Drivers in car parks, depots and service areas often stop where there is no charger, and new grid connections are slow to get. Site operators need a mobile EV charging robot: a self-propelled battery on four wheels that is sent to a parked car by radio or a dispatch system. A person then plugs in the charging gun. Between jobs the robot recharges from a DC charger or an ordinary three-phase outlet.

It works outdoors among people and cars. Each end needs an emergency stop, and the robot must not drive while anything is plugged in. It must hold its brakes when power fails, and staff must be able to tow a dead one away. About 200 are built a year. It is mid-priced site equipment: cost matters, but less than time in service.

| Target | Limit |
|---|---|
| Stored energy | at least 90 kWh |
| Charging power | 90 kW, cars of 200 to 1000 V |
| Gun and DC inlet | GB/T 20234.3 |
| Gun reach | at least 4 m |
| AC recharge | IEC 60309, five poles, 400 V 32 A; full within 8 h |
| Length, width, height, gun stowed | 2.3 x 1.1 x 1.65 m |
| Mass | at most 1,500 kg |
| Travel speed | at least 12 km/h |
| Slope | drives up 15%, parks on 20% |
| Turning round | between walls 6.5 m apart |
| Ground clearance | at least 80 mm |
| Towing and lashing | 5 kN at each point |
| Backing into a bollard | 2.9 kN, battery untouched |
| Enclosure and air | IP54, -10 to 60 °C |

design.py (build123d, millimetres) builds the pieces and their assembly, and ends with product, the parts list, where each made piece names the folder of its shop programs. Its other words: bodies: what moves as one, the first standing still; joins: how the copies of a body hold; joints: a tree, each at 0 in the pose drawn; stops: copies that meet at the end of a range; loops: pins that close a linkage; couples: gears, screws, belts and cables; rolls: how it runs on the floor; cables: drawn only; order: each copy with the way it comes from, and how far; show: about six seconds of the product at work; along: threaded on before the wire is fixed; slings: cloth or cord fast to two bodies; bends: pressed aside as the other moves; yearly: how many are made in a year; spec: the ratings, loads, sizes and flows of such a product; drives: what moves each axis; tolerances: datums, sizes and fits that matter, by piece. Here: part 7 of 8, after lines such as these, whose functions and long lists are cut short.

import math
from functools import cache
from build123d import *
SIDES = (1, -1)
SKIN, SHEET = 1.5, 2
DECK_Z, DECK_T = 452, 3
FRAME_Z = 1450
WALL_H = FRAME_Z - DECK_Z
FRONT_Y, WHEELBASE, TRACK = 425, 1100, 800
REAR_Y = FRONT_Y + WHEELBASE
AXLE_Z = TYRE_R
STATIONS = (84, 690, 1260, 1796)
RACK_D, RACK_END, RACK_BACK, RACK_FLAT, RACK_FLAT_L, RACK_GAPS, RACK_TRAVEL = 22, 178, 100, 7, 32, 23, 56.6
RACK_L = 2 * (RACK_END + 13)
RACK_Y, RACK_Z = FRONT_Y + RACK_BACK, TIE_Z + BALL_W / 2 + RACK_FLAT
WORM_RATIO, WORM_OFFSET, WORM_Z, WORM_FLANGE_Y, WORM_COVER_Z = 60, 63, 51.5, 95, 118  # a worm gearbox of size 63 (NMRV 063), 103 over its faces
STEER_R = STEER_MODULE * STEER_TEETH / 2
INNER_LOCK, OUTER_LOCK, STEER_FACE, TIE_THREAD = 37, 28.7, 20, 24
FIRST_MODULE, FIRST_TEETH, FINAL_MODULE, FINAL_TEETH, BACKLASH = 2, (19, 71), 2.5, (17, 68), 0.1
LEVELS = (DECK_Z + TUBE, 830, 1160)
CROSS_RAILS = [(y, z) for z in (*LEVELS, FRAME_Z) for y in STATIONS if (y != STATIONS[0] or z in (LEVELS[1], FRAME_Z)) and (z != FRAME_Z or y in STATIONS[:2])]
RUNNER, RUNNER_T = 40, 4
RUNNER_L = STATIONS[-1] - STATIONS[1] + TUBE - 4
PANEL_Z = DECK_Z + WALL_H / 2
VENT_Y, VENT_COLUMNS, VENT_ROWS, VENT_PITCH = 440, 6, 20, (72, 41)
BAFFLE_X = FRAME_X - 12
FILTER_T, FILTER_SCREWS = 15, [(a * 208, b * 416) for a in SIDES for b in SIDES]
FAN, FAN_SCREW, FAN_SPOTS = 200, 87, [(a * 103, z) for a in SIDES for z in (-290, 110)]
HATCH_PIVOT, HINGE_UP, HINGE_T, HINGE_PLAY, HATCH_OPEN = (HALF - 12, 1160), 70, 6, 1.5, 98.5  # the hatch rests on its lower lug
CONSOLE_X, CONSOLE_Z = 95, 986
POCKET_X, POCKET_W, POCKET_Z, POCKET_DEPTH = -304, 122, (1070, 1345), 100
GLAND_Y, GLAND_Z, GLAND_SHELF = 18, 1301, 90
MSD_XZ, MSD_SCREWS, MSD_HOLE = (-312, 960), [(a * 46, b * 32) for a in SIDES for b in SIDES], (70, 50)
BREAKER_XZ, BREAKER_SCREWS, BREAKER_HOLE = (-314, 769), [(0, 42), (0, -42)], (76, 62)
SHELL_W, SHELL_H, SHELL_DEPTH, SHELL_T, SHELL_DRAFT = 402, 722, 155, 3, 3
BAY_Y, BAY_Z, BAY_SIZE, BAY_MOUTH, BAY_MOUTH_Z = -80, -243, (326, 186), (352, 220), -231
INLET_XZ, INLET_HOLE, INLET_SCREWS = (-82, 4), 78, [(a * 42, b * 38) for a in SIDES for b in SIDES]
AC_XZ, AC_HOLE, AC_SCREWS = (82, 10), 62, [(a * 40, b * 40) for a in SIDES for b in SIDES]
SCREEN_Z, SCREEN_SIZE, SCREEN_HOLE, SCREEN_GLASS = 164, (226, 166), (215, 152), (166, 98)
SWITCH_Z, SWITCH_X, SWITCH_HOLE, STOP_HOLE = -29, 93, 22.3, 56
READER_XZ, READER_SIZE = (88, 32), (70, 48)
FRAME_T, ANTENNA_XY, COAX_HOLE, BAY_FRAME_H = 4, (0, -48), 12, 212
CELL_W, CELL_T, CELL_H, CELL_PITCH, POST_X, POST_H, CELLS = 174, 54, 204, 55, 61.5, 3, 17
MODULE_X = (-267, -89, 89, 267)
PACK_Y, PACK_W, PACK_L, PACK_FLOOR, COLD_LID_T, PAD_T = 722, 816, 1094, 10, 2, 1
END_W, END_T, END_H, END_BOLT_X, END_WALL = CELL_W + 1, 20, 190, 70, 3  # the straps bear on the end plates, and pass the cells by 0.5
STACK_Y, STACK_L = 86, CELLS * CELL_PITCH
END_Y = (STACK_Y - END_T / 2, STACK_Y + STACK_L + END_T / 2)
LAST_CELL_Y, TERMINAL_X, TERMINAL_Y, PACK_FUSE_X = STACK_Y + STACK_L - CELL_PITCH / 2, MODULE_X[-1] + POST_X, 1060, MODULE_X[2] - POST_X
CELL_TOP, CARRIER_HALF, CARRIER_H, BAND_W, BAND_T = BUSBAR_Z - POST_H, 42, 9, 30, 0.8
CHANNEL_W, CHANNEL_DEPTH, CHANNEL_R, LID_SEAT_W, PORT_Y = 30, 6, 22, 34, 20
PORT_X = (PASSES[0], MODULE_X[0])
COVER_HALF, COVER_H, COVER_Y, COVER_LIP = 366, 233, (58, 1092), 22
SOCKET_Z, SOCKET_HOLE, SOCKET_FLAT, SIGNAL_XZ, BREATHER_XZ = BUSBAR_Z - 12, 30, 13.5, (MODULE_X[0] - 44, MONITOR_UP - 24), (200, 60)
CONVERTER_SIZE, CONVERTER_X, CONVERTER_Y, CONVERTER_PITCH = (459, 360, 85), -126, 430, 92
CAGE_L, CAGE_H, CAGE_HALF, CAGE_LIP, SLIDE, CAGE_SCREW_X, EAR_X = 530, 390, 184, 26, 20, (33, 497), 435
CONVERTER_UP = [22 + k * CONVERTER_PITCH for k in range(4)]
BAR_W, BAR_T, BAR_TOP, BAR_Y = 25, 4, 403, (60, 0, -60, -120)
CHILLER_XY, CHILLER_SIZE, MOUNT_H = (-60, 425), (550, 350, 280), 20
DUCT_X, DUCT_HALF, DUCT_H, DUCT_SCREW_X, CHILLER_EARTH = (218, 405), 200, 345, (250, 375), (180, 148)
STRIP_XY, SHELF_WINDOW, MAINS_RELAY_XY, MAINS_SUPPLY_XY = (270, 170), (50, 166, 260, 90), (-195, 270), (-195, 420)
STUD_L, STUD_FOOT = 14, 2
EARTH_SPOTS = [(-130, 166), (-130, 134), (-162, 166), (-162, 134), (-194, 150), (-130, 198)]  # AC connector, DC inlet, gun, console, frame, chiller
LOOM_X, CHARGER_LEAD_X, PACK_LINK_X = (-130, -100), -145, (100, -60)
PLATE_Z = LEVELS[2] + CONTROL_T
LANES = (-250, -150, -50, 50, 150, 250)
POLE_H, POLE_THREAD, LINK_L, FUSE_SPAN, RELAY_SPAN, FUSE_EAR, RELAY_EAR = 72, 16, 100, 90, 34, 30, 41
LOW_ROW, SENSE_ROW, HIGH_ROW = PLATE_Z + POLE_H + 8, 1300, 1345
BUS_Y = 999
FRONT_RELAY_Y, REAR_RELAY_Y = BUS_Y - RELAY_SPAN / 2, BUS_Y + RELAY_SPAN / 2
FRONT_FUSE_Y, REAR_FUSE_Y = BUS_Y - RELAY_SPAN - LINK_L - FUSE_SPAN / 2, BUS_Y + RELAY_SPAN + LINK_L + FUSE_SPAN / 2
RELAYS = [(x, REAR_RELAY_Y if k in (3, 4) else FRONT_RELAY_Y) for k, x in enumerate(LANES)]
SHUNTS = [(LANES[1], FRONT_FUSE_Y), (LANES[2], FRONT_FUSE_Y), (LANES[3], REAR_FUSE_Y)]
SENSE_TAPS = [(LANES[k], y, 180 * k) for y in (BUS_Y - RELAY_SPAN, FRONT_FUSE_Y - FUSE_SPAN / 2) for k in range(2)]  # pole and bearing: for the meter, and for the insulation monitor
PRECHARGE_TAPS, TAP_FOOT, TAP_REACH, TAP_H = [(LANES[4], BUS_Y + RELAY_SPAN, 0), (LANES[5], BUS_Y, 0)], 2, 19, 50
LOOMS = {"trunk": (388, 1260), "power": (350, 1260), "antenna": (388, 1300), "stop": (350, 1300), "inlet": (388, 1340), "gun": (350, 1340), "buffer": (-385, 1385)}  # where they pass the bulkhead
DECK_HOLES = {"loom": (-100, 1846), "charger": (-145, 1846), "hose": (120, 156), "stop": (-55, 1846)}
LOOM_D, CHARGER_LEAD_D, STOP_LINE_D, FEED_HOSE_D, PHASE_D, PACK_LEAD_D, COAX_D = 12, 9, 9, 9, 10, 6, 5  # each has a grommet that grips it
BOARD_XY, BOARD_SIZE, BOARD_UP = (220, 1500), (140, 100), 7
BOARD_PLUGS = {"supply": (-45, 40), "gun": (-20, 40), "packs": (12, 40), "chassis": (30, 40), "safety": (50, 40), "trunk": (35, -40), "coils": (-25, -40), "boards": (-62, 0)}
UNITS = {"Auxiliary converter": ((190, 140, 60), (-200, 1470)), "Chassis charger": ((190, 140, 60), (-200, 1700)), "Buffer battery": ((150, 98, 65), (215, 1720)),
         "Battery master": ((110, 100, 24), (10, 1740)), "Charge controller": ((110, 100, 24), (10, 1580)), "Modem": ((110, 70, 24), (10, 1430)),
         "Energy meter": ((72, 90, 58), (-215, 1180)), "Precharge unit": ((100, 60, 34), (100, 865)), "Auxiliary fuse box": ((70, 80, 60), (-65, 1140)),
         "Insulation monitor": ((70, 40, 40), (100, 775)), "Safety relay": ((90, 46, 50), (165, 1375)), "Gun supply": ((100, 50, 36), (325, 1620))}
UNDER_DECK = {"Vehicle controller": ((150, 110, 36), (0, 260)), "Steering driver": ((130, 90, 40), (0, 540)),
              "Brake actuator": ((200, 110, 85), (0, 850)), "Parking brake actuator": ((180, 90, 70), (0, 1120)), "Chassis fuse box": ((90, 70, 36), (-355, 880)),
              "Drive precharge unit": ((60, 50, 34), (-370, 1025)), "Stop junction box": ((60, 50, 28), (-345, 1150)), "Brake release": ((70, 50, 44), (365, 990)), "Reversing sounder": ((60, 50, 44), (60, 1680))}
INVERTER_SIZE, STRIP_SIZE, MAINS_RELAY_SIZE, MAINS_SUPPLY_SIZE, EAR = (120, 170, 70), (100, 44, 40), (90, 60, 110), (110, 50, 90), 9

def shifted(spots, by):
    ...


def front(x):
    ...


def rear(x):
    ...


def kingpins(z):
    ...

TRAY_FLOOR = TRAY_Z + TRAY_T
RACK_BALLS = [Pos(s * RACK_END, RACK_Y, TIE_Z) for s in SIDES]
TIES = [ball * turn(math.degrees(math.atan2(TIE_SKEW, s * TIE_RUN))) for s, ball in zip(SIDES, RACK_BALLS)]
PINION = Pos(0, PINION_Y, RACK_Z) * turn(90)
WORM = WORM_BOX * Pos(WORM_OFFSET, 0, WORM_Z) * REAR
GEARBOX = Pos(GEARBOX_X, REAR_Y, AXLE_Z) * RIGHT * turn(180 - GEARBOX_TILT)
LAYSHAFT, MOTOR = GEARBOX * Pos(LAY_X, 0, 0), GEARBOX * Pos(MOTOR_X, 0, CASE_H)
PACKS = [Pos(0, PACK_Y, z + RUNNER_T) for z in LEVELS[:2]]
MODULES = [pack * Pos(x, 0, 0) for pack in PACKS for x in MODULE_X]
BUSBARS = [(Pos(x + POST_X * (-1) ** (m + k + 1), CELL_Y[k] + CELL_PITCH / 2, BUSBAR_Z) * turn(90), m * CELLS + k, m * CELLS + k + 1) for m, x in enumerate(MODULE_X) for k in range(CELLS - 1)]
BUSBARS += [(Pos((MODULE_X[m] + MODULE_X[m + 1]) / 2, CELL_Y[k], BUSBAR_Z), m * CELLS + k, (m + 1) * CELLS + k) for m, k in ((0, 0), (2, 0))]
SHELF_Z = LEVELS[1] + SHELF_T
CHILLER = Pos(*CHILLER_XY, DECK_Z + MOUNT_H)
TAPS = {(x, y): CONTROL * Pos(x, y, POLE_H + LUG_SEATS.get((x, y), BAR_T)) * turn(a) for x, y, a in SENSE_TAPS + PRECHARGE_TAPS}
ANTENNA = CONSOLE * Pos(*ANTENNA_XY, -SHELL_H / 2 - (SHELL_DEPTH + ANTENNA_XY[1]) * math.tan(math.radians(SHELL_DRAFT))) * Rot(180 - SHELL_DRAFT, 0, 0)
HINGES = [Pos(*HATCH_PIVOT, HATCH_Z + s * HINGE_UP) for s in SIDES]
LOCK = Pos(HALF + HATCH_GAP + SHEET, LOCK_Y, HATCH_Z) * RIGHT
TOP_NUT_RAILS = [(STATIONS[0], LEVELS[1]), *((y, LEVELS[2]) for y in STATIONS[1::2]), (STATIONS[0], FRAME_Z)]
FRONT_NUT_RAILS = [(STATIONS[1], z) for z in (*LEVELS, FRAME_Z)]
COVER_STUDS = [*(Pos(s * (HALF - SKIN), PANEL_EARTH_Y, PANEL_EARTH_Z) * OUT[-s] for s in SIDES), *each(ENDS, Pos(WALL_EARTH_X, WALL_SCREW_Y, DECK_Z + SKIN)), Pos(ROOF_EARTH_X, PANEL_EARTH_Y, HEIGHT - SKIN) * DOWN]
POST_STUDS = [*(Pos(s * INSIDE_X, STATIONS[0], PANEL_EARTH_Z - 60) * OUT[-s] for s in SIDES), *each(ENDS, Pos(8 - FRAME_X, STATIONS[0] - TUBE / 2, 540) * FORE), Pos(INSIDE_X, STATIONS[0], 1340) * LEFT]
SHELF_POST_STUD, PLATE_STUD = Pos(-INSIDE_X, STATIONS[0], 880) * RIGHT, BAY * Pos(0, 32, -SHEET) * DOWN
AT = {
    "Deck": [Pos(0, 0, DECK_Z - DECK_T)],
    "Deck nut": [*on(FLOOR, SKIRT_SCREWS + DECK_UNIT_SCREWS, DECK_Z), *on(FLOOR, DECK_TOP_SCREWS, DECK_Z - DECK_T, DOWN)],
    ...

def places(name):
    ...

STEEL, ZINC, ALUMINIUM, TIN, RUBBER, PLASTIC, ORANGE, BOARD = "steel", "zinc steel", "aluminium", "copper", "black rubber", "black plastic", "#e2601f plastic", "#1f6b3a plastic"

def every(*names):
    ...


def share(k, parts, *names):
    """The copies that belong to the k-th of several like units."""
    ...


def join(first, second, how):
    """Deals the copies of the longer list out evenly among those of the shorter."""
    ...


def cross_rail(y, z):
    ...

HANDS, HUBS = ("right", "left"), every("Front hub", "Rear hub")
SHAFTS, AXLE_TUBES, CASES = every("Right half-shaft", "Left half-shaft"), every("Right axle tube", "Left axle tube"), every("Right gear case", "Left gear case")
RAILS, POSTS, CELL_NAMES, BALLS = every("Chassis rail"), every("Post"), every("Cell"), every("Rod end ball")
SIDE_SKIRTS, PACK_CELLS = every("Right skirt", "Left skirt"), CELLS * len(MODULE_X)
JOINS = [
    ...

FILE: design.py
    *([f"Cross rail-{k + 1}", f"Top rail-{n + 1}" if z == FRAME_Z else f"Sill-{n + 1}" if z == LEVELS[0] else POSTS[5 * n + STATIONS.index(y)], "weld"]
      for k, (y, z) in enumerate(CROSS_RAILS) for n in range(2)),
    *([runner, cross_rail(y, z), "weld"] for k, z in enumerate(LEVELS[:2]) for runner in share(k, 2, "Runner", "Middle runner") for y in STATIONS[1:]),
    *([nut, f"{('Top rail', 'Sill')[(k + n) % 2]}-{n + 1}", "crimp"] for n in range(2) for k, nut in enumerate(share(n, 2, "Rivet nut"))),
    *join("Post nut", [POSTS[k] for k in (1, 4, 6, 9)], "crimp"), *join("Cross rail nut", [cross_rail(*rail) for rail in TOP_NUT_RAILS + FRONT_NUT_RAILS], "crimp"),
    *join([*(POSTS[k] for k in (0, 5, 5, 3, 0, 5)), *every("Side panel", "Console wall", "End wall", "Roof", "Connector plate")], "Weld stud", "weld"),
    *join("Runner nut", "Runner", "weld"), *join("Pack stop", "Runner", "weld"), *join("Control plate nut", "Control plate", "press"), *join("Service nut", "Box cover", "press"), *join("Pocket nut", "Gun pocket", "press"),
    *join("Baffle nut", "Rain baffle", "press"), *join("Baffle gasket", "Rain baffle", "glue"), *join("Baffle spacer", "Rain baffle", "glue"), *join("Cage nut", ["Converter cage-2"], "press"),
    *join("Slide rail", every("Converter cage") * len(CONVERTER_UP), "weld"), [*every("Converter cage"), "weld"], *join("Duct end", "Chiller duct", "weld"),
    *join("Fan nut", "Fan plate", "press"), *join("Shelf nut", "Converter shelf", "press"), *join("Board standoff", "Control plate", "press"), *join("Earth stud", "Converter shelf", "press"),
    # battery packs. One venting cell gives 6 l/s, which the open burst valve passes at 30 Pa
    *join("Lifting lug", "Cold plate", "weld"), *join("Cover gasket", "Cold plate", "glue"), *join("Cover seal", "Pack cover", "glue"),
    *join("Pack panel nut", "Pack panel", "press"), *join("Rim gasket", "Pack panel", "glue"), *join("Rim spacer", "Pack panel", "glue"), *join("Vent sleeve", "Burst valve", "press"),
    *join("Cold plate lid", "Cold plate", "stir"), *join("Coolant elbow", "Cold plate lid", "weld"), *join("Thermal pad", "Cold plate", "glue"), *join("Cell", "Thermal pad", "glue"),
    *join("Module strap", "End plate", "clamp"), *join("Aerosol extinguisher", "Pack panel", "glue"), *join("Pack plug", "Pack socket", "snap"),
    *([bar, CELL_NAMES[n * PACK_CELLS + cell], "weld"] for n in range(len(PACKS)) for bar, (_, *cells) in zip(share(n, 2, "Cell busbar"), BUSBARS) for cell in cells),
    *join("Terminal link", [CELL_NAMES[n * PACK_CELLS + m * CELLS - 1] for n in range(len(PACKS)) for m in range(1, len(MODULE_X) + 1)], "weld"),
    *join("Sense carrier", CELL_NAMES[::CELLS], "glue"), *join("Module lid", "Sense carrier", "glue"),
    # console wall and console; a bead of sealant lies under the console, its fascia and its connector plate
    *join("Wall nut", every("Console wall", "End wall"), "press"), *join(every("Disconnect nut", "Breaker nut"), "Console wall", "press"),
    *join("Wall corner plate", every("Console wall", "End wall"), "weld"), *join("Seam seal", every("Console wall", "End wall"), "glue"), *join("End wall nut", "End wall", "press"),
    *join("Relief seal", every("Console wall", "End wall"), "glue"), *join("Foot seal", every("Console wall", "End wall"), "glue"),
    *(pair for name in ("Gun pocket", "Gland shelf") for pair in join("Pocket cheek", name, "weld")), *join("Back cap", "Console back", "weld"),
    *join(every("Outer groove rim", "Gun pocket", "Pocket cheek"), "Console wall", "weld"), *join(every("Outer groove rim", "Inner groove rim"), "Groove floor", "weld"),
    *join("Console plate", "Inner groove rim", "weld"), *join("Gland shelf", "Gun pocket", "weld"),
    *join("Console nut", "Console back", "press"), *join(every("Console back", "Neck step", "Neck floor", "Fascia frame", "Bay frame"), "Console neck", "weld"),
    *join("Connector nut", "Connector plate", "press"), *join("Fascia stud", "Fascia", "press"), *join("Card reader", "Fascia", "glue"),
    *join("Gun cable", "Cable gland", "press"),  # the gland's cap nut squeezes its seal onto the cable
    *join("Gun cable", "Gun tail", "crimp"),  # gun and cable are bought made up; a clamp in the tail grips the sheath
    *join("AC cap", "AC connector", "press"),
    # roof, panels and skirts
    *join(every("Roof corner", "Roof bow"), "Roof", "weld"), *join("Roof corner lip", "Roof corner", "weld"), *join("Roof nut", "Roof", "press"), *join("Roof gasket", "Roof", "glue"), *join("Panel gasket", "Side panel", "glue"),
    *join("Front arch flange", SIDE_SKIRTS, "weld"), *join("Rear arch flange", SIDE_SKIRTS, "weld"),
    *join(every("Skirt bracket")[:8], SIDE_SKIRTS, "weld"), *join(every("Skirt bracket")[8:], every("Front skirt", "Rear skirt"), "weld"),
    *join("Radar pocket", every("Front skirt", "Rear skirt"), "weld"), *join("Hinge lug", "Right skirt", "weld"), *join("Hinge arm", "Hatch", "weld"), *join("Hatch gasket", "Hatch", "glue"),
]

X, Y, Z = (1, 0, 0), (0, 1, 0), (0, 0, 1)
NX, NY, NZ = (-1, 0, 0), (0, -1, 0), (0, 0, -1)
OUTWARD = (X, NX)
GEARING = FIRST_TEETH[1] / FIRST_TEETH[0] * FINAL_TEETH[1] / FINAL_TEETH[0]
RACK_RATE = math.radians(STEER_R)


def point(place):
    return [round(v, 3) for v in place.position]


def hinge(name, at, axis, parent="frame", moves=None, **more):
    return {"name": name, "type": "hinge", "on": parent, "moves": moves or name, "at": point(at), "axis": axis, **more}


JOINTS = [
    hinge("drive", GEARBOX, X, moves="differential"), hinge("layshaft", LAYSHAFT, X), hinge("drive rotor", MOTOR, X),
    hinge("steering", PINION, Z, moves="steering pinion", range=[-round(RACK_TRAVEL / RACK_RATE), round(RACK_TRAVEL / RACK_RATE)]), hinge("steering rotor", WORM, Y),
    {"name": "rack", "type": "slide", "on": "frame", "moves": "rack", "at": [0, RACK_Y, RACK_Z], "axis": X, "range": [-RACK_TRAVEL, RACK_TRAVEL]},
    hinge("hatch", HINGES[0], Z, range=[0, HATCH_OPEN], after={"lock cam": 90}, holds_by="hand"), hinge("lock cam", LOCK, X, "hatch", range=[0, 90], holds_by=["Lock barrel-1", "Hatch lock-1"]),
]
for k, hand in enumerate(HANDS):
    JOINTS += [hinge(f"{hand} tie rod", RACK_BALLS[k], Z, "rack"),  # both rod ends are ball joints that turn in one plane
               hinge(f"{hand} kingpin", kingpins(AXLE_Z)[k], Z, moves=f"{hand} knuckle", range=([-OUTER_LOCK, INNER_LOCK], [-INNER_LOCK, OUTER_LOCK])[k]),
               hinge(f"{hand} front wheel", front(TRACK / 2)[k], X, f"{hand} knuckle"), hinge(f"{hand} rear wheel", rear(TRACK / 2)[k], X)]

COUPLES = [
    {"follows": "layshaft", "drive": "drive", "ratio": -FINAL_TEETH[1] / FINAL_TEETH[0], "between": ["Layshaft-1", "Final gear-1"]},
    {"follows": "drive rotor", "drive": "layshaft", "ratio": -FIRST_TEETH[1] / FIRST_TEETH[0], "between": ["Motor pinion-1", "Lay gear-1"]},
    # the differential lets the rear wheels differ in a bend; 1 to 1 is their mean
    *({"follows": f"{hand} rear wheel", "drive": "drive", "ratio": 1, "between": [f"Side gear-{k + 1}", "Differential cage-1"], "unit": True} for k, hand in enumerate(HANDS)),
    {"follows": "steering rotor", "drive": "steering", "ratio": WORM_RATIO, "between": ["Worm-1", "Worm wheel-1"], "unit": True},
    {"follows": "rack", "drive": "steering", "ratio": -RACK_RATE, "between": ["Rack-1", "Steering pinion-1"]},
]


def put(copies, way=None, travel=60, **more):
    copies = every(copies) if isinstance(copies, str) and copies in AT else [copies] if isinstance(copies, str) else copies
    return [{"put": copies, **({"from": way, "travel": travel} if way else {}), **more}]


def fit(copies, travel=30, sense=1):
    """Screws, nuts and rings come along their own axes: one step for each direction."""
    ways = {}
    for copy in every(copies) if isinstance(copies, str) else copies:
        name, number = copy.rsplit("-", 1)
        ways.setdefault(tuple(round(sense * v, 4) + 0 for v in places(name)[int(number) - 1].z_axis.direction), []).append(copy)
    return [step for way, alike in ways.items() for step in put(alike, way, travel)]


def singly(copies, travel=30):
    return [step for copy in (every(copies) if isinstance(copies, str) else copies) for step in fit([copy], travel)]


def round_corner(copies, travel, *onward):
    """As fit, where the way out doesn't run straight on."""
    return [{**step, "path": [tuple(travel * v for v in step["from"]), *onward]} for step in fit(copies, travel)]


def group(name, steps, way, travel, **more):
    return [{"group": name, "steps": steps}, *put("@" + name, way, travel, **more)]


def earthed(first, count=1):
    """Earth studs are welded on, and take their straps' nuts."""
    return [step for name in ("Weld stud", "Earth strap nut") for step in fit(every(name)[first:first + count], 16)]


def across(place):
    return tuple(round(v, 4) for v in place.x_axis.direction)


def steering_gear():
    """The top bearing is pressed onto the pinion on the bench; the pinion is then pressed into its foot bearing, against an anvil that stands through the housing's floor."""
    pinion = [*put("Steering pinion"), *put(every("Pinion top bearing inner", "Pinion top bearing outer"), Z, 150)]
    boot = lambda k: [*put(share(k, 2, "Rack boot")), *fit(share(k, 2, "Large boot clip"), 12, -1), *fit(share(k, 2, "Small boot clip"), 12)]
    return [*put("Rack housing"), *fit("Rack bush"), *put(every("Pinion foot bearing inner", "Pinion foot bearing outer"), Z, 90), *put("Rack", X, RACK_L),
            *group("steering pinion", pinion, Z, 90), *put("Pinion circlip", Z, 140), *put("Bore cap-1", NZ, 20), *put("Pinion key", Y, 20),
            *put(every("Worm gear case", "Worm wheel", "Worm"), Z, 130), *fit("Worm case screw, thread lock", 110), *put(every("Steering motor stator", "Steering motor rotor"), Y, 40),
            *fit("Steering motor screw, thread lock"), *fit("Sensor magnet"), *fit("Steering angle encoder"), *fit("Encoder screw"),
            *(step for k, hand in enumerate(HANDS) for step in group(f"{hand} boot", boot(k), OUTWARD[k], RACK_L / 2))]


def front_corner(k):
    own, wheel, out, back = lambda *names: share(k, 2, *names), lambda *names: share(k, 4, *names), OUTWARD[k], OUTWARD[1 - k]
    knuckle = [*put(own("Knuckle plate")), *put(own("Spindle"), out), *put(own("Knuckle lug", "Steering arm"), back), *fit(own("Stop bolt nut")), *fit(own("Stop bolt"))]
    hub = [*put(own("Front hub")), *fit(wheel("Wheel stud"), 60, -1), *put(own("Inner hub cone", "Inner hub cup"), back), *put(own("Hub seal"), back), *put(own("Outer hub cone", "Outer hub cup"), out)]
    rod, ends, nuts, along = own("Tie rod"), own("Rod end"), own("Tie rod nut"), across(TIES[k])
    tie = [*put(rod), *fit(nuts), *put([ends[0], BALLS[2 * k]], tuple(-v for v in along)), *put([ends[1], BALLS[2 * k + 1]], along)]
    return [*put(own("Kingpin bush")[:1], NZ), *put(own("Kingpin bush")[1:], Z), *put(own("Thrust race", "Thrust bearing"), NZ),
            *group(f"{HANDS[k]} knuckle", knuckle, out, 130), *put(own("Kingpin"), Z, 160), *fit(own("Kingpin nut")), *fit(own("Grease nipple")),
            *put(wheel("Drum brake"), out, 110), *fit(wheel("Brake screw, thread lock")), *group(f"{HANDS[k]} hub", hub, out, 100), *fit(own("Spindle washer")), *fit(own("Spindle nut")), *fit(own("Spindle pin"), 28),
            *fit(wheel("Hub cap")), *fit(wheel("Brake drum"), 100), *group(f"{HANDS[k]} tie rod", tie, Y, 80), *fit(own("Rack screw, thread lock", "Arm screw"), 50), *fit(own("Arm nut"))]


def clamped(k):
    """One spring with its plate, to go on before its axle."""
    return group(f"spring {k + 1}", [*put(share(k, 4, "Leaf spring")), *put(share(k, 4, "Spring plate"), Z, 100)], NZ, 200)


def rear_axle():
    radial = across(GEARBOX)
    motor = [*put(every("Drive motor stator", "Drive motor rotor")), *put("Motor key", radial, 20), *put("Motor pinion", NX, 40), *fit("Pinion washer"), *fit("Pinion screw, thread lock"), *put("Bore cap-2", X, 20)]
    bearing = lambda k, name: share(k, 2, f"{name} bearing inner", f"{name} bearing outer")
    layshaft = [*put("Layshaft"), *put("Lay key", radial, 20), *put("Lay gear", X), *put("Lay spacer", X), *put(bearing(0, "Lay"), X)]
    differential = [*put(every("Differential cage", "Side gear")), *put("Final gear", NX), *fit("Final gear screw, thread lock", 40), *put(bearing(1, "Differential"), NX)]
    steps = [*put("Right gear case"), *put("Case dowel", NX), *put(bearing(0, "Differential"), NX, 90),
             *group("layshaft", layshaft, NX, 90), *group("differential", differential, NX, 150), *put(bearing(1, "Lay"), NX), *put("Left gear case", NX, 90), *fit("Case screw, thread lock", 90), *fit(every("Drain plug", "Breather")),
             *group("drive motor", motor, X, 70), *fit("Motor screw, thread lock", 140)]
    for k, (out, back) in enumerate((OUTWARD, OUTWARD[::-1])):
        own, wheel = lambda *names: share(k, 2, *names), lambda *names: share(k + 2, 4, *names)
        housing = [*put(AXLE_TUBES[k]), *put(own("Axle flange"), back), *put(own("Bearing housing"), out), *put(own("Axle seal"), back)]
        steps += [*group(f"{HANDS[k]} axle tube", housing, out, 40), *singly(own("Flange screw, thread lock")), *put(SHAFTS[k], out, 460), *put(bearing(k, "Wheel"), out, 110),
                  *put(wheel("Drum brake"), out, 110), *fit(wheel("Brake screw, thread lock")), *put(own("Hub key"), across(AT["Hub key"][k]), 12),
                  *group(f"{HANDS[k]} rear hub", [*put(own("Rear hub")), *fit(wheel("Wheel stud"), 60, -1)], out, 100),
                  *fit(own("Hub washer")), *fit(own("Hub nut")), *fit(wheel("Hub cap")), *fit(wheel("Brake drum"), 100)]
    return steps


def chassis():
    beam = [*put("Front beam"), *fit("Beam sleeve", 60), *put("Kingpin boss-1", X), *put("Kingpin boss-2", NX), *put("Stop block", Y)]
    front_axle = [*beam, *group("steering gear", steering_gear(), Y, 40), *fit("Housing bolt, thread lock", 80), *front_corner(0), *front_corner(1),
                  *put(share(0, 2, "Leaf spring"), Z), *put(share(0, 2, "Spring plate"), Z, 100), *put(share(0, 2, "U-bolt"), NZ, 130), *fit(share(0, 2, "U-bolt nut"))]
    straps = [step for k in range(2) for step in group(f"battery strap {k + 1}", [*put(share(k, 2, "Battery strap")), *fit(share(k, 2, "Strap nut")), *put(share(k, 2, "Strap pad"), NZ, 160)], Z, 160)]
    tray = [*put("Battery tray"), *fit("Tray nut"), *fit("Tray grommet", 10), *put(every("Traction battery", "Motor inverter", "Traction contactor"), Z, 160), *straps, *fit("Strap screw, thread lock"), *fit("Tray floor screw, thread lock"), *fit("Traction lug"), *fit("Traction pole screw, thread lock"), *put("Terminal boot", in_place="threaded")]
    u_nuts = [step for nut, place in list(zip(every("U-bolt nut"), AT["U-bolt nut"]))[8:] for step in round_corner([nut], 24, (0, math.copysign(50, place.position.Y - REAR_Y), 0))]
    steps = [*put("Deck"), *fit("Deck nut"), *put("Bearer", NZ), *put("Chassis rail", NZ), *put(every("Spring hanger", "Bump block", "Tow eye", "Splash guard"), NZ, 90), *put("Bumper beam", Y), *fit(every("Rail nut", "Block nut")), *put(every("Loom tie", "Charger lead tie"), NZ), *put("Shackle bush", X), *fit("Bump stop"), *put(every("Deck grommet", "Loom grommet"), Z),
             *put(every(*UNDER_DECK, "Release knob"), NZ, 140), *fit("Deck unit screw, thread lock"), *group("front axle", front_axle, NZ, 200), *clamped(2), *clamped(3),
             *put(every("Shackle")[::2], NX, 20), *put(every("Shackle")[1::2], X, 20), *fit(every("Spring bolt", "Shackle bolt"), 85), *singly("Spring nut", 20),
             *group("rear axle", rear_axle(), NZ, 200), *put(share(1, 2, "U-bolt"), NZ, 130), *u_nuts, *group("battery tray", tray, NZ, 200), *fit("Tray screw, thread lock")]
    for k in range(4):
        own, out = lambda name: share(k, 4, name), OUTWARD[k % 2]
        steps += group(f"wheel {k + 1}", [*put(own("Inner rim half")), *put(own("Tyre"), out, 120), *put(own("Outer rim half"), out), *fit(own("Rim nut"))], out, 120)
    return steps + fit("Wheel nut")


def module(k):
    """Stacked, pressed and strapped on the bench; only then is it set down on its film."""
    own = lambda name: share(k, len(MODULES), name)
    first, last = own("End plate")
    return group(f"module {k + 1}", [*put(first), *(step for copy in (*own("Cell"), last) for step in put(copy, Y)), *singly(own("Module strap"), 220)], Z, 220)


def pack(k):
    own = lambda *names: share(k, 2, *names)
    modules = [step for m in range(len(MODULE_X)) for step in module(k * len(MODULE_X) + m)]
    panel = [*put(own("Pack panel")), *fit(own("Pack panel nut"), 12), *put(own("Rim gasket"), Y), *fit(own("Rim spacer"), 10), *fit(own("Pack socket"), 70), *fit(own("Socket nut"), 60),
             *fit(own("Pack grommet", "Aerosol extinguisher", "Pack breather", "Burst valve")), *fit(own("Breather nut", "Valve nut")), *put(own("Pack fuse"), NY), *fit(own("Pack fuse screw"))]
    return [*put(own("Cold plate")), *put(own("Cold plate lid"), Z), *put(own("Coolant elbow", "Lifting lug"), Z), *put(own("Cover gasket"), Z), *fit(own("Cover spacer")), *put(own("Thermal pad"), Z), *modules,
            *fit(own("Module screw, thread lock"), 220), *put(own("Cell busbar", "Terminal link"), Z), *put(own("Sense carrier"), Z), *put(own("Module lid"), Z), *fit(own("Cell monitor")), *fit(own("Monitor screw")),
            *group(f"pack panel {k + 1}", panel, Y, 60), *fit(own("Terminal washer"), 14), *fit(own("Pack panel screw, thread lock", "Terminal screw, thread lock"), 18),
            *group(f"pack cover {k + 1}", [*put(own("Pack cover")), *put(own("Cover seal"), in_place="poured")], Z, 250), *fit(own("Pack cover screw, thread lock", "Rim screw, thread lock"))]


def cabinet():
    runners = [step for k in range(4) for step in group(f"runner {k + 1}", [*put(share(k, 4, "Runner")), *fit(share(k, 4, "Runner nut", "Pack stop"))], Z, 12, path=[(0, 0, 12), (0, RUNNER_L + 20, 0)])]
    frame = [*put("Sill-1"), *put(POSTS[:5], Z), *put("Top rail-1", Z), *put(every("Cross rail", "End rail"), NX), *put("Sill-2", NX), *put(POSTS[5:], NX), *put("Top rail-2", NX),
             *runners, *put("Middle runner", Y, RUNNER_L + 20), *earthed(0, 6), *fit("Rivet nut"), *fit("Post nut"), *fit("Cross rail nut"), *put("Pack link tie", NZ)]
    screws = every("Bulkhead screw, thread lock")
    steps = [*group("cabinet frame", frame, Z, 60), *(step for k, s in enumerate(SIDES) for step in round_corner(share(k, 2, "Frame screw"), 90, (60 * s, 0, 0))),
             *singly("Frame nut", 20), *put("Bulkhead", Z, WALL_H + 20), *singly("Bulkhead grommet"), *singly([screw for screw in screws if screw not in screws[1::4] + screws[2::4]], 14)]
    for k in range(len(PACKS)):
        steps += [*group(f"pack {k + 1}", pack(k), Y, PACK_L + 60), *fit(share(k, 2, "Pack screw, thread lock"), 100), *fit(share(k, 2, "Pack plug", "Vent sleeve"))]
    rack = [*put("Converter cage-1"), *put("Converter cage-2", Y), *fit("Cage nut"), *put("Slide rail", X, CAGE_L + 20), *put(every("Rectifier", "DC converter"), X, CAGE_L + 20), *fit("Converter screw, thread lock"),
            *fit(every("Output bar", "Input bar")), *fit("Bar screw, thread lock"), *fit("Bar lug"), *fit("Lug screw, thread lock"), *fit("Lug nut")]
    control = [*put("Control plate"), *fit("Control plate nut"), *fit("Board standoff", 30, -1), *put(every("Contactor", "Fuse", "Gun fuse", "Shunt", "Interlock board", *UNITS), Z, 110), *fit(every("Switchgear screw", "Unit screw", "Board screw")),
               *put("Link bar", Z), *put("Box lug", Z), *put("Tap fuse", Z), *fit("Pole screw, thread lock"), *put(every("Box front", "Box back"), Z), *fit("Box grommet"), *fit("Box wall screw, thread lock")]
    steps += [*put("Chiller mount", Z), *group("chiller duct", [*put("Chiller duct"), *put("Duct end", NX)], Z, WALL_H + 20), *put("Brake fluid reservoir", Z, WALL_H + 20), *singly(every("Duct screw, thread lock", "Reservoir screw")),
              *group("shelf", [*put("Converter shelf"), *fit("Shelf nut"), *fit("Earth stud", 30, -1)], Z, 42, path=[(0, 0, 42), (0, -640, 0)]),
              *put("Cage tie", NY), *(step for screw in screws[1::4] for step in round_corner([screw], 14, (0, 0, -40), (0, -700, 0))), *singly(screws[2::4], 14),
              *put("Chiller", Z, 14, path=[(0, 0, 14), (0, -640, 0)]), *singly("Chiller nut"),
              *group("converter rack", rack, NY, 640),
              *put(every("Terminal strip", "Mains contactor", "Mains supply"), Z), *singly(every("Cage screw, thread lock", "Cage tie screw, thread lock", "Shelf screw, thread lock", "Strip screw", "Earth nut")),
              *group("control plate", control, Z, 8, path=[(0, 0, 8), (0, 1200, 0)]), *round_corner("Control plate screw, thread lock", 30, (0, 40, 0), (0, 0, 280)),
              *group("box cover", [*put("Box cover"), *fit("Service nut"), *put("Service lid", NX), *fit("Service screw, thread lock")], Z, 8, path=[(0, 0, 8), (0, 45, 0), (0, 0, 300)]), *fit("Box cover screw, thread lock")]
    for k, (out, back) in enumerate((OUTWARD, OUTWARD[::-1])):
        own = lambda name: share(k, 2, name)
        cassette = [*put(own("Rain baffle")), *fit(own("Baffle nut")), *put(own("Baffle gasket"), back), *fit(own("Baffle spacer"), 10, -1), *put(own("Air filter"), back), *(group("fan plate", [*put("Fan plate"), *fit("Fan nut")], back, 60) if k else []), *fit(own("Filter screw"))]
        steps += group(f"{HANDS[k]} vent", cassette + (put("Fan", back) + fit("Fan screw, thread lock") if k else []), out, 130)
    return steps + singly("Baffle screw, thread lock", 18)


def console():
    fascia = [*put("Fascia"), *fit("Fascia stud", 30, -1), *put(every("Touch screen", "Screen glass"), NY), *put("Screen clamp", Y), *fit("Clamp screw"), *put("Card reader", Y),
              *put(every("Power switch", "Power knob"), NY), *put(share(0, 2, "Emergency stop", "Stop button"), NY, 70), *put(every("Key switch", "Switch key"), NY), *fit([*every("Switch nut"), "Stop nut-1"], 70)]
    bay = [*put("Connector plate"), *fit("Connector nut"), *earthed(11), *put("DC inlet", NY), *put(every("AC connector", "AC cap"), NY), *fit(every("Inlet screw", "AC screw"), 50)]
    shell = [*put("Console shell"), *fit("Antenna"), *fit("Antenna nut", 14)]
    return [*put("Console back"), *put("Back cap-1", Z), *put("Back cap-2", NZ), *(step for k, s in enumerate(SIDES) for step in round_corner(share(k, 2, "Console nut"), 12, (-60 * s, 0, 0), (0, 60, 0))), *put("Console neck", NY),
            *put(every("Neck step", "Neck floor"), NY, 130), *put(every("Fascia frame", "Bay frame"), NY), *fit("Antenna grommet", 12), *group("console shell", shell, NY, 170),
            *group("fascia", fascia, NY, 80), *fit("Fascia nut"), *group("connector plate", bay, NY, 130), *fit("Connector plate screw")]


def end_skirts():
    steps = []
    for k, (skirt, out, back) in enumerate((("Front skirt", NY, Y), ("Rear skirt", Y, NY))):
        own = lambda name: share(k, 2, name)
        lamps = [step for n in range(2) for step in put(share(2 * k + n, 4, "Lamp body", "Lamp ring", "Lamp lens"), out)]
        steps += group(skirt.lower(), [*put(skirt), *put(share(4 + k, 6, "Skirt bracket") + own("Radar pocket"), back), *put(own("Obstacle radar"), back), *fit(own("Radar screw, thread lock")), *lamps, *fit(own("Lamp nut"), 60)], out, 90)
    return steps


def covers():
    corners = lambda k: [*put(share(k, 2, "Wall corner plate"), Z), *put(share(k, 2, "Relief seal", "Foot seal"), in_place="poured"), *put(share(k, 2, "Seam seal"), (Y, NY)[k], 20)]
    wall = [*put("Console wall"), *corners(0), *earthed(8), *fit([*every("Wall nut")[:3], *every("Disconnect nut", "Breaker nut")]), *put("Outer groove rim", Y), *put("Groove floor", Y), *put("Inner groove rim", NY),
            *put("Console plate", NY), *put("Gun pocket", Y), *fit("Pocket nut"), *put("Gland shelf", NY, 100), *put("Pocket cheek", Y, 110), *put("Pocket blank", NY, 120), *fit("Blank screw, thread lock"), *fit("Cable gland"), *fit("Gland nut", 100),
            *put(every("Service disconnect", "Disconnect lever"), NY, 70), *put(every("Breaker frame", "Breaker flap", "Breaker"), NY, 70), *fit(every("Disconnect screw", "Breaker screw")),
            *group("console", console(), NY, 60), *fit("Console screw, thread lock")]
    roof = [*put("Roof"), *put("Roof corner", Z), *put("Roof corner lip", NZ), *put("Roof bow", NZ), *earthed(10), *fit("Roof nut", 12), *put("Roof gasket", NZ)]
    hatch = [*put("Hatch"), *put("Hinge arm", NX), *put("Hatch gasket", NX, 110)]
    brackets = every("Skirt bracket")
    right = [*put("Right skirt"), *put(["Front arch flange-1", "Rear arch flange-1", *brackets[:4], *every("Hinge lug")], NX), *group("hatch", hatch, NY, 45, path=[(0, -45, 0), (80, 0, 0)]), *fit("Hinge pin"), *put("Hinge clip", NX, 20),
             *put(every("Hatch lock", "Lock barrel"), X), *fit("Lock nut"), *put("Lock cam", NX), *fit("Cam washer"), *fit("Cam screw, thread lock")]
    left = [*put("Left skirt"), *put(["Front arch flange-2", "Rear arch flange-2", *brackets[4:8]], X)]
    far_wall = [*put("End wall"), *corners(1), *earthed(9), *fit(every("Wall nut")[3:] + every("End wall nut", "Vent cap")), *put(share(1, 2, "Emergency stop", "Stop button"), Y, 70), *fit(["Stop nut-2"], 70)]
    steps = [*group("console wall", wall, NY, 130), *group("end wall", far_wall, Y, 130),
             *fit(every("Wall foot screw, thread lock", "Wall head screw, thread lock")), *(step for k, s in enumerate(SIDES) for step in round_corner(share(k, 2, "End wall screw, thread lock"), 110, (0, -100, 0), (240 * s, 0, 0))),
             *fit("Roof spacer"), *group("roof", roof, Z, 60), *singly("Roof screw", 80)]
    for k, (out, back) in enumerate((OUTWARD, OUTWARD[::-1])):
        steps += group(f"{HANDS[k]} panel", [*put(share(k, 2, "Side panel")), *earthed(6 + k), *put(share(k, 2, "Panel gasket"), back)], out, 60)
    return [*steps, *fit("Panel screw"), *group("right skirt", right, X, 90), *group("left skirt", left, NX, 90), *end_skirts(), *singly("Skirt screw, thread lock", 14),
            *put("Gun cable", in_place="wound"), *put(every("Gun tail", "Gun body", "Gun latch", "Gun seal", "Gun nose"), NZ)]


def route(d, finish, *corners, bodies=("frame", "frame")):
    """A cable laid straight from corner to corner and bent to three diameters and a bit; it starts on the first body and ends on the second."""
    points, through = [Vector(c) for c in corners], []
    ways = [(b - a).normalized() for a, b in zip(points, points[1:])]
    stations = [(points[0], ways[0])]
    for p, a, b in zip(points[1:], ways, ways[1:]):
        back = 3.1 * d * math.tan(math.radians(a.get_angle(b)) / 2)
        stations += [(p - a * back, a), (p + b * back, b)]
    for p, way in [*stations, (points[-1], ways[-1])]:
        through.append([bodies[0], [round(v, 1) for v in p], [round(v, 3) for v in way]])
    for station in through[-2:]:
        station[0] = bodies[1]
    return {"d": d, "finish": finish, "through": through}


def socket(name, end, x=0):
    """The front (-1) or rear (1) socket of a cased unit on the control plate or under the deck."""
    (_, w, h), (u, v) = {**UNITS, **UNDER_DECK}[name]
    return u + x, v + end * (w / 2 + 8), PLATE_Z + h / 2 if name in UNITS else DECK_Z - DECK_T - h / 2


def ahead(p, dy, dx=0, dz=0):
    return p[0] + dx, p[1] + dy, p[2] + dz


HV, HOSE, EARTH = "#e2601f rubber", "#2b4f9e rubber", "#7fae2c rubber"
RISER_Y, LOOM_Y, CROSSING_Z = PACK_Y + COVER_Y[1] + 32, 1868, 1100
PLUG_X, PLUG_Z = TERMINAL_X - 58, [z + RUNNER_T + SOCKET_Z for z in LEVELS[:2]]
FRONT_LUG_Y, REAR_LUG_Y = FRONT_FUSE_Y - FUSE_SPAN / 2 - 42, REAR_FUSE_Y + FUSE_SPAN / 2 + 42
BAR_LUG_X, BAR_LUG_Z = CONVERTER_X - 24, SHELF_Z + BAR_TOP + 42
CORE_Y, INLET_AT = GLAND_Y + POCKET_DEPTH + 10, (CONSOLE_X + INLET_XZ[0], BAY_Y - SHEET + 48, CONSOLE_Z + BAY_Z + INLET_XZ[1])
AC_AT, FASCIA_Y = (CONSOLE_X + AC_XZ[0], BAY_Y - SHEET + 30, CONSOLE_Z + BAY_Z + AC_XZ[1]), -SHELL_DEPTH - SKIN
STRIP_TOP = SHELF_Z + STRIP_SIZE[2]
POLE_TOP, COIL_Z = PLATE_Z + POLE_H + BAR_T + 8, PLATE_Z + 35


def battery_cables():
    """70 mm2: the two packs lie in series through the service disconnect."""
    (low, high), (x, z), (right, left) = PLUG_Z, MSD_XZ, PACK_LINK_X
    to_box = [route(16, HV, (s * PLUG_X, RISER_Y, z), (lane, RISER_Y, z), (lane, RISER_Y, LOW_ROW), (lane, REAR_LUG_Y, LOW_ROW)) for s, z, lane in ((-1, low, LANES[3]), (1, high, LANES[4]))]
    to_wall = lambda lane, s: [(lane, 800, CROSSING_Z), (lane, 340, CROSSING_Z), (x + s * 18, 180, z), (x + s * 18, 50, z)]
    return [*to_box, route(16, HV, (PLUG_X, RISER_Y, low), (right, RISER_Y, low), (right, RISER_Y, CROSSING_Z), (right, 1210, CROSSING_Z), *to_wall(-250, 1)),
            route(16, HV, (-PLUG_X, RISER_Y, high), (-190, RISER_Y, high), (left, RISER_Y, CROSSING_Z), (left, 1210, CROSSING_Z), *to_wall(-290, -1))]

def charger_cables():
    """70 mm2 from the bus to the converters' input bars; 50 mm2 from their output bars, and to the gun and the DC inlet; 5 x 6 mm2 from the AC connector through breaker and mains contactor to the rectifier."""
    bar = lambda k, *more: [(BAR_LUG_X, CONVERTER_Y + BAR_Y[k], BAR_LUG_Z), (BAR_LUG_X, CONVERTER_Y + BAR_Y[k], HIGH_ROW), *more]
    turned_back = lambda x: [(x, 1100, HIGH_ROW), (x, 1100, LOW_ROW), (x, BUS_Y + 42, LOW_ROW)]
    to_bus = lambda x: [(x, 780, HIGH_ROW), (x, 900, LOW_ROW + BAR_T), (x, BUS_Y - 42, LOW_ROW + BAR_T)]
    cables = [route(13, HV, *bar(0, *turned_back(LANES[1]))), route(13, HV, *bar(1, (LANES[0], CONVERTER_Y + BAR_Y[1], HIGH_ROW), *turned_back(LANES[0]))),
              *(route(16, HV, *bar(k, (LANES[k + 1], CONVERTER_Y + BAR_Y[k], HIGH_ROW), *to_bus(LANES[k + 1]))) for k in (2, 3))]
    for lane, s, x in ((LANES[0], -1, -275), (LANES[1], 1, -235)):
        cables.append(route(13, HV, (lane, FRONT_LUG_Y, LOW_ROW), (lane, 630, LOW_ROW), (x, 530, LOW_ROW), (x, 330, LOW_ROW), (POCKET_X + s * 8, 200, GLAND_Z), (POCKET_X + s * 8, CORE_Y, GLAND_Z)))
    for lane, s in ((LANES[2], -1), (LANES[5], 1)):
        x, y, z = ahead(INLET_AT, 0, s * 14)
        cables.append(route(13, HV, (lane, FRONT_LUG_Y, LOW_ROW), (lane, 600, LOW_ROW), (x, 260, LOW_ROW), (x, SHELF_WINDOW[1], LOW_ROW), (x, SHELF_WINDOW[1], z), (x, y, z)))
    (x, z), (u, v), reach, level = BREAKER_XZ, MAINS_RELAY_XY, MAINS_RELAY_SIZE[1] / 2 + 8, SHELF_Z + MAINS_RELAY_SIZE[2] / 2
    return [*cables, route(14, RUBBER, AC_AT, ahead(AC_AT, 70), (AC_AT[0], 130, 700), (-190, 130, 700), (x + 18, 140, z - 14), (x + 18, 55, z - 14)),
            route(14, RUBBER, (x - 18, 55, z + 12), (x - 18, 160, z + 12), (-290, v, level), (u - reach, v, level)), route(14, RUBBER, (u + reach, v, level), (CONVERTER_X - 8, v, level))]


def from_pole(lane, y, z, up=0):
    """A lead rises from a ring terminal under a pole's screw."""
    return [(lane, y, POLE_TOP + up), (lane, y, z)]


def from_tap(x, y, _, z):
    """A lead rises from the fused tap on a pole."""
    top = (TAPS[x, y] * Pos(TAP_REACH, 0, TAP_H)).position
    return [tuple(top), (top.X, top.Y, z)]


def into(name, end, x, reach, z):
    """A lead comes down from a height and turns into a unit's socket."""
    p = socket(name, end, x)
    return [(p[0], p[1] + end * reach, z), ahead(p, end * reach), p]


def auxiliary_cables():
    """Pairs of 2.5 mm2: from the bus through the auxiliary fuses to the chiller; from the battery's side of the main contactors through them to the auxiliary converter and on to the chassis charger;
    and from fused taps across the main plus contactor to the precharge unit."""
    cables, box, battery_side = [], "Auxiliary fuse box", REAR_FUSE_Y - FUSE_SPAN / 2
    for s, pole in ((-1, LANES[3]), (1, LANES[4])):
        x, lane, side = LANES[5] + 4 * s, LANES[0] + 4 * s, 8 * s
        cables += [route(6, HV, *from_pole(pole, BUS_Y, 1300, 3), *into(box, -1, 5 * s - 13, 46 - 6 * s, 1300)),
                   route(6, HV, *from_pole(pole, battery_side, 1285), *into(box, -1, 5 * s + 13, 27 + 7 * s, 1285)),
                   route(6, HV, *into(box, 1, 4 * s + 14, 28 + 4 * s, HIGH_ROW)[::-1], (x, 940 + 4 * s, HIGH_ROW), (x, 260 - side, HIGH_ROW), (110 + side, 186, 1285 - side), (110 + side, 186, 740 - side),
                         (-40 + side, 200, 697 - side), (-40 + side, 236, 697 - side)),
                   route(6, HV, *into(box, 1, 4 * s - 14, 29 + 5 * s, LOW_ROW)[::-1], (lane, 1238 + 6 * s, LOW_ROW), (lane, 1320, LOW_ROW), ahead(socket("Auxiliary converter", -1, side), -22), socket("Auxiliary converter", -1, side)),
                   route(6, HV, socket("Auxiliary converter", 1, 4 * s - 14), socket("Chassis charger", -1, 4 * s - 14))]
    return cables + [route(6, HV, *from_tap(*tap, 1320), *into("Precharge unit", 1, x, 24, 1320)) for tap, x in zip(PRECHARGE_TAPS, (-14, 14))]


def sense_leads():
    """Each shunt's 75 mV; the battery's voltage to its master; the gun's voltage from fused taps to the meter and to the insulation monitor."""
    z, meter = PLATE_Z + 47, "Energy meter"
    to_meter = lambda x: [ahead(socket(meter, -1, x), -30 + x / 2), socket(meter, -1, x)]
    shunt = lambda k: (SHUNTS[k][0] - 14, SHUNTS[k][1] + FUSE_SPAN / 2, z)
    cables = [route(4, RUBBER, shunt(0), ahead(shunt(0), 0, -36), (-200, 1060, z), *to_meter(0)), route(4, RUBBER, shunt(1), ahead(shunt(1), 0, -42), (-106, 1040, z), *to_meter(10)),
              route(4, RUBBER, shunt(2), ahead(shunt(2), 0, -36), (0, 1250, SENSE_ROW), (0, 1330, SENSE_ROW), (-7, 1400, 1265), (-7, 1660, 1265), *header("Battery master", 0, 102)[::-1]),
              route(5, HV, *into("Auxiliary fuse box", 1, 0, 18, SENSE_ROW)[::-1], (LANES[1], 1250, SENSE_ROW), (LANES[1], 1400, SENSE_ROW), *header("Battery master", -1, SENSE_ROW - PLATE_Z)[::-1]),
              route(4, RUBBER, *into("Insulation monitor", 1, 0, 13, z)[::-1], (0, 816, z), (0, 935, z), (-94, 935, z + 10), (-94, 1050, z + 10), *to_meter(20))]
    for k in range(2):
        cables += [route(4, HV, *from_tap(*SENSE_TAPS[k], 1305), *into(meter, -1, 10 * k - 20, 18, 1305)),
                   route(4, HV, *from_tap(*SENSE_TAPS[2 + k], 1305), *into("Insulation monitor", -1, 10 - 20 * k, 28 - 14 * k, 1305))]
    return cables


def earth_cables():
    """The earth studs on the shelf take the AC connector (6 mm2), the DC inlet and the gun (25 mm2), the console (6 mm2), the frame (25 mm2) and the chiller (6 mm2); straps of 6 mm2 run from the frame to each cover."""
    tip = lambda stud, out=0: tuple((stud * Pos(0, 0, STUD_L + out)).position)
    down = lambda k, z: [(*EARTH_SPOTS[k], z), (*EARTH_SPOTS[k], LEVELS[1] + 16)]
    inlet, core, (x, _, z) = ahead(INLET_AT, 0, 0, -20), (POCKET_X, CORE_Y, GLAND_Z + 12), tip(PLATE_STUD)
    chiller = tuple((CHILLER * Pos(CHILLER_EARTH[0], -CHILLER_SIZE[1] / 2 - 12, CHILLER_EARTH[1])).position)
    cables = [route(5, EARTH, ahead(AC_AT, 0, 0, 20), (AC_AT[0], 140, AC_AT[2] + 20), (135, 203, 790), (-55, 203, 790), (-55, 203, 880), *down(0, 880)),
              route(9, EARTH, inlet, ahead(inlet, 80), (-50, 140, 750), (-50, 140, 900), *down(1, 900)), route(9, EARTH, core, ahead(core, 42), *down(2, core[2])),
              route(5, EARTH, tip(PLATE_STUD), (x, 135, z), (x, 135, 925), *down(3, 925)),
              route(9, EARTH, *down(4, 880)[::-1], tip(SHELF_POST_STUD, 60), tip(SHELF_POST_STUD)),
              route(5, EARTH, *down(5, 866)[::-1], (-68, 176, 866), (-68, 176, chiller[2]), ahead(chiller, -40), chiller)]
    reaches = ((70, 30), (70, 30), (73, 28), (73, 28), (135, 35))
    return cables + [route(5, EARTH, tip(cover), tip(cover, a), tip(post, b), tip(post)) for cover, post, (a, b) in zip(COVER_STUDS, POST_STUDS, reaches)]


def hoses():  # each is pushed over its two spigots and held by hose clips; drawn from spigot to spigot
    low, high = (z + RUNNER_T + PACK_FLOOR + 20 for z in LEVELS[:2])
    nose, (_, y), (_, w, h) = PACK_Y + PORT_Y - 34, CHILLER_XY, CHILLER_SIZE
    return [hose for x in PORT_X for hose in (route(20, HOSE, (x, nose, low), (x, y + w / 2 + 16, low)),
                                              route(20, HOSE, (x, nose, high), (x, y + 100, high), (x, y + 100, DECK_Z + MOUNT_H + h + 16)))]


def plug(name, up, dx=0):
    x, y = shifted([BOARD_PLUGS[name]], BOARD_XY)[0]
    return [(x + dx, y, PLATE_Z + BOARD_UP + 1.6), (x + dx, y, PLATE_Z + up)]


def header(name, k, up, row=-1):
    """One of the three sockets in the front (-1) or rear (1) row of a bought board."""
    (_, w, h), (x, y) = UNITS[name]
    return [(x + 34 * k, y + row * (w / 2 - 6), PLATE_Z + z) for z in (h, up)]


def loom(name, rear, front, dx=0):
    """The straight run beside the switchgear box and through the bulkhead."""
    x, z = LOOMS[name]
    return [(x + dx, rear, z), (x + dx, front, z)]


def control_cables():
    feed, buffer, meter = socket("Auxiliary converter", 1, 14), lambda x: [socket("Buffer battery", -1, x), ahead(socket("Buffer battery", -1, x), -30)], socket("Energy meter", 1)
    remote, precharge = socket("Auxiliary converter", -1, 19), socket("Precharge unit", 1)
    cables = [route(7, RUBBER, feed, ahead(feed, 36), (110, 1584, 1198), *buffer(-16)[::-1]), route(6, RUBBER, *buffer(0), *plug("supply", 38, -4)[::-1]),
              route(5, RUBBER, *plug("boards", 50), *header("Modem", 1, 50, 1)[::-1]), route(5, RUBBER, *header("Modem", 0, 55, 1), *header("Charge controller", 0, 55)[::-1]),
              route(5, RUBBER, *header("Charge controller", 1, 55), (76, 1580, PLATE_Z + 55), (76, 1660, PLATE_Z + 55), *header("Battery master", 1, 55)[::-1]),
              route(5, RUBBER, *header("Charge controller", -1, 55), (LANES[2], 1480, PLATE_Z + 55), (LANES[2], 1340, LOW_ROW), (LANES[2], 1262, LOW_ROW), (-130, 1258, COIL_Z), ahead(meter, 24), meter),
              route(4, RUBBER, *header("Modem", -1, 42, 1), (-90, 1370, PLATE_Z + 42), ahead(remote, -22), remote), route(4, RUBBER, socket("Auxiliary converter", 1), socket("Chassis charger", -1)),
              route(5, RUBBER, *plug("gun", 54), *into("Gun supply", 1, 0, 20, PLATE_Z + 54)), route(5, RUBBER, *into("Gun supply", -1, 0, 20, PLATE_Z + 65)[::-1], *header("Charge controller", 1, 65, 1)[::-1]),
              route(4, RUBBER, *plug("packs", 46), (110, 1660, PLATE_Z + 46), *header("Battery master", 1, 46, 1)[::-1]),
              route(5, RUBBER, *plug("safety", 60), *into("Safety relay", 1, 20, 18, PLATE_Z + 60)),
              route(9, RUBBER, *plug("coils", LOW_ROW - PLATE_Z), (LANES[5], 1360, LOW_ROW), (LANES[5], 1230, LOW_ROW), (LANES[5], 1100, COIL_Z), (LANES[5], FRONT_RELAY_Y + 32, COIL_Z)),
              route(5, RUBBER, precharge, ahead(precharge, 45), (LANES[4], 960, COIL_Z), (LANES[4], REAR_RELAY_Y - 32, COIL_Z))]
    for a, b in zip(RELAYS, RELAYS[1:]):
        step = (Vector(b) - Vector(a)).normalized() * 32
        cables.append(route(6, RUBBER, (a[0] + step.X, a[1] + step.Y, COIL_Z), (b[0] - step.X, b[1] - step.Y, COIL_Z)))
    return cables


def pack_cables():
    """From the battery master to each pack: the cell monitors' chain, and the interlock loop that runs on to both sockets. A flat lead joins each monitor to its sense carrier."""
    face, behind, cables = PACK_Y + END_Y[1] + END_T / 2 + 13, PACK_Y + COVER_Y[1] - 12, []
    for k, pack in enumerate(PACKS):
        base, riser = pack.position.Z, -200 - 16 * k
        link, top, under = base + PACK_FLOOR + SIGNAL_XZ[1], base + CELL_TOP + 2.3, base + SOCKET_Z - SOCKET_HOLE / 2
        cables.append(route(PACK_LEAD_D, RUBBER, *header("Battery master", k - 1, 46 + 20 * k, 1), (-50 + 34 * k, 1834, PLATE_Z + 46 + 20 * k), (riser, 1834, 1110 + 40 * k),
                            (riser, 1834, link + 60), (-270, 1842, link), (SIGNAL_XZ[0], 1842, link), (SIGNAL_XZ[0], face, link)))
        cables += [route(3, RUBBER, (a + 44, face, link), (a + 44, face + 19, link), (b - 44, face + 19, link), (b - 44, face, link)) for a, b in zip(MODULE_X, MODULE_X[1:])]
        cables += [route(3, RUBBER, (MODULE_X[-1] + 44, face, link), (MODULE_X[-1] + 44, behind, link), (TERMINAL_X + 2, behind, link + 30), (TERMINAL_X + 2, behind, under)),
                   route(3, RUBBER, (TERMINAL_X - 2, behind, under), (TERMINAL_X - 2, behind, link + 60), (270, behind, link + 20), (0, behind - 5, link + 20), (-TERMINAL_X, behind, link + 20), (-TERMINAL_X, behind, under))]
        cables += [route(1.5, "#c9832b plastic", (u, face, link + 50), (u, face + 8, link + 50), (u, face + 8, top), (u, PACK_Y + STACK_Y + STACK_L - 10, top)) for u in MODULE_X]
    return cables


def console_leads():
    """Leads of their own from the control plate: both 4 mm2 cores of the power switch, the stop button's two channels, the gun's and the inlet's signal cores, and the antenna's twin coax."""
    power, stop = ((CONSOLE_X + u, FASCIA_Y + depth, CONSOLE_Z + SWITCH_Z) for u, depth in ((-SWITCH_X, 44), (0, 58)))
    to_switch = lambda s: [*loom("power", 1520 + 40 * s, 215 - 8 * s, 4 * s), (power[0] + 5 * s + 60, 100, 1100 - 8 * s), ahead(power, 150, 5 * s), ahead(power, 0, 5 * s)]
    inlet, core, antenna = ahead(INLET_AT, 0, 0, 20), (POCKET_X, CORE_Y, GLAND_Z - 12), tuple((ANTENNA * Pos(0, 0, -12)).position)
    puck = lambda z: (CONSOLE_X + ANTENNA_XY[0], ANTENNA_XY[1], z)
    return [route(6, RUBBER, *into("Buffer battery", -1, 16, 22, LOOMS["power"][1])[::-1], *to_switch(1)), route(6, RUBBER, *plug("supply", LOOMS["power"][1] - PLATE_Z, 4), *to_switch(-1)),
            route(6, RUBBER, *into("Safety relay", -1, 18, 22, LOOMS["stop"][1])[::-1], (260, 1345, LOOMS["stop"][1]), *loom("stop", 1345, 150), ahead(stop, 130), stop),
            route(8, RUBBER, *header("Charge controller", -1, LOOMS["gun"][1] - PLATE_Z, 1), *loom("gun", 1380, 140), (-100, 120, 1270), (-220, 165, 1275), ahead(core, 37), core),
            route(7, RUBBER, *header("Charge controller", 0, LOOMS["inlet"][1] - PLATE_Z, 1), *loom("inlet", 1420, 125), (235, 40, 1240), (235, 40, 900), ahead(inlet, 64), inlet),
            route(COAX_D, RUBBER, *header("Modem", -1, LOOMS["antenna"][1] - PLATE_Z), *loom("antenna", 1360, 90), (220, 28, 1150), (220, 28, 850), puck(720), puck(650), antenna)]


def console_cables():
    """From the terminal strip, which the trunk feeds from the interlock board."""
    (x, y), hub, side = STRIP_XY, SHEET + FILTER_T + 56 - BAFFLE_X, LOOMS["trunk"][0]
    tap = lambda k, row, z: [(x - 42 + 12 * k, y + 14 * row, STRIP_TOP), (x - 42 + 12 * k, y + 14 * row, z)]
    cables = [route(14, RUBBER, *plug("trunk", 62), (side, 1380, PLATE_Z + 62), *loom("trunk", 1200, 230), (side, 70, 1100), (side, 70, SHELF_Z + 20), (x, 70, SHELF_Z + 20), (x, y - STRIP_SIZE[1] / 2 - 8, SHELF_Z + 20))]
    for k, (u, z, depth) in enumerate(((SWITCH_X, SWITCH_Z, 44), (*READER_XZ, 12 + SKIN), (0, SCREEN_Z - 52, 42)), 2):
        end = (CONSOLE_X + u, FASCIA_Y + depth, CONSOLE_Z + z)
        cables.append(route(5, RUBBER, *tap(k, -1, 900 + 30 * k), (end[0], 60 - 10 * k, end[2]), end))
    fans = [(hub, VENT_Y - u, PANEL_Z + z) for u, z in FAN_SPOTS]
    bridge = lambda a, b, dx=13: route(4, RUBBER, a, ahead(a, 0, dx), ahead(b, 0, dx), b)
    modules = [(CONVERTER_X - 8, CONVERTER_Y - 160, SHELF_Z + up + 40) for up in CONVERTER_UP]
    coil = (MAINS_RELAY_XY[0], MAINS_RELAY_XY[1] - 30, SHELF_Z + MAINS_RELAY_SIZE[2])
    return [*cables, route(5, RUBBER, *tap(0, 1, 1030), (180, 225, 1030), (-200, 225, 1030), (-325, 225, 1120), ahead(fans[1], -20, 25), ahead(fans[1], -20)),
            bridge(ahead(fans[1], 20), ahead(fans[3], -20)), *(bridge(ahead(fans[k + 1], 0, 0, -20), ahead(fans[k], 0, 0, 20)) for k in (0, 2)),
            route(4, RUBBER, *tap(1, 1, 1190), (170, 230, 1190), (-165, 230, 1190), ahead(modules[-1], 0, -31, 8), ahead(modules[-1], 0, 0, 8)),
            *(bridge(ahead(a, 0, 0, 12), ahead(b, 0, 0, -10), -14) for a, b in zip(modules, modules[1:])),
            route(5, RUBBER, *tap(0, 0, 900), (150, 150, 900), (150, 150, 740), (120, 175, 680), (-10, 190, 680), (-10, 236, 680)),
            route(4, RUBBER, *tap(2, 1, 975), (x - 18, 225, 975), (-150, 225, 975), ahead(coil, 0, 0, 32), coil),
            route(4, RUBBER, *tap(5, -1, 1060), (100, 120, 1040), (-220, 120, 1000), (MSD_XZ[0], 70, MSD_XZ[1] + 18), (MSD_XZ[0], 30, MSD_XZ[1] + 18))]


def lead_from(name, end, x, reach):
    """A lead runs straight out of a socket."""
    return [socket(name, end, x), ahead(socket(name, end, x), end * reach)]


def down(name, z):
    """Down behind the packs and through the deck."""
    x = DECK_HOLES[name][0]
    return [(x, LOOM_Y, 580), (x, RISER_Y, 500), (x, RISER_Y, z)]


INVERTER_TOP, BOOT_TOP, UNDER_Z, OVER_Z = TRAY_FLOOR + INVERTER_SIZE[2] + 42, TRAY_FLOOR + POLE_H + 11, 394, 428  # looms pass under the bearers and over the rails
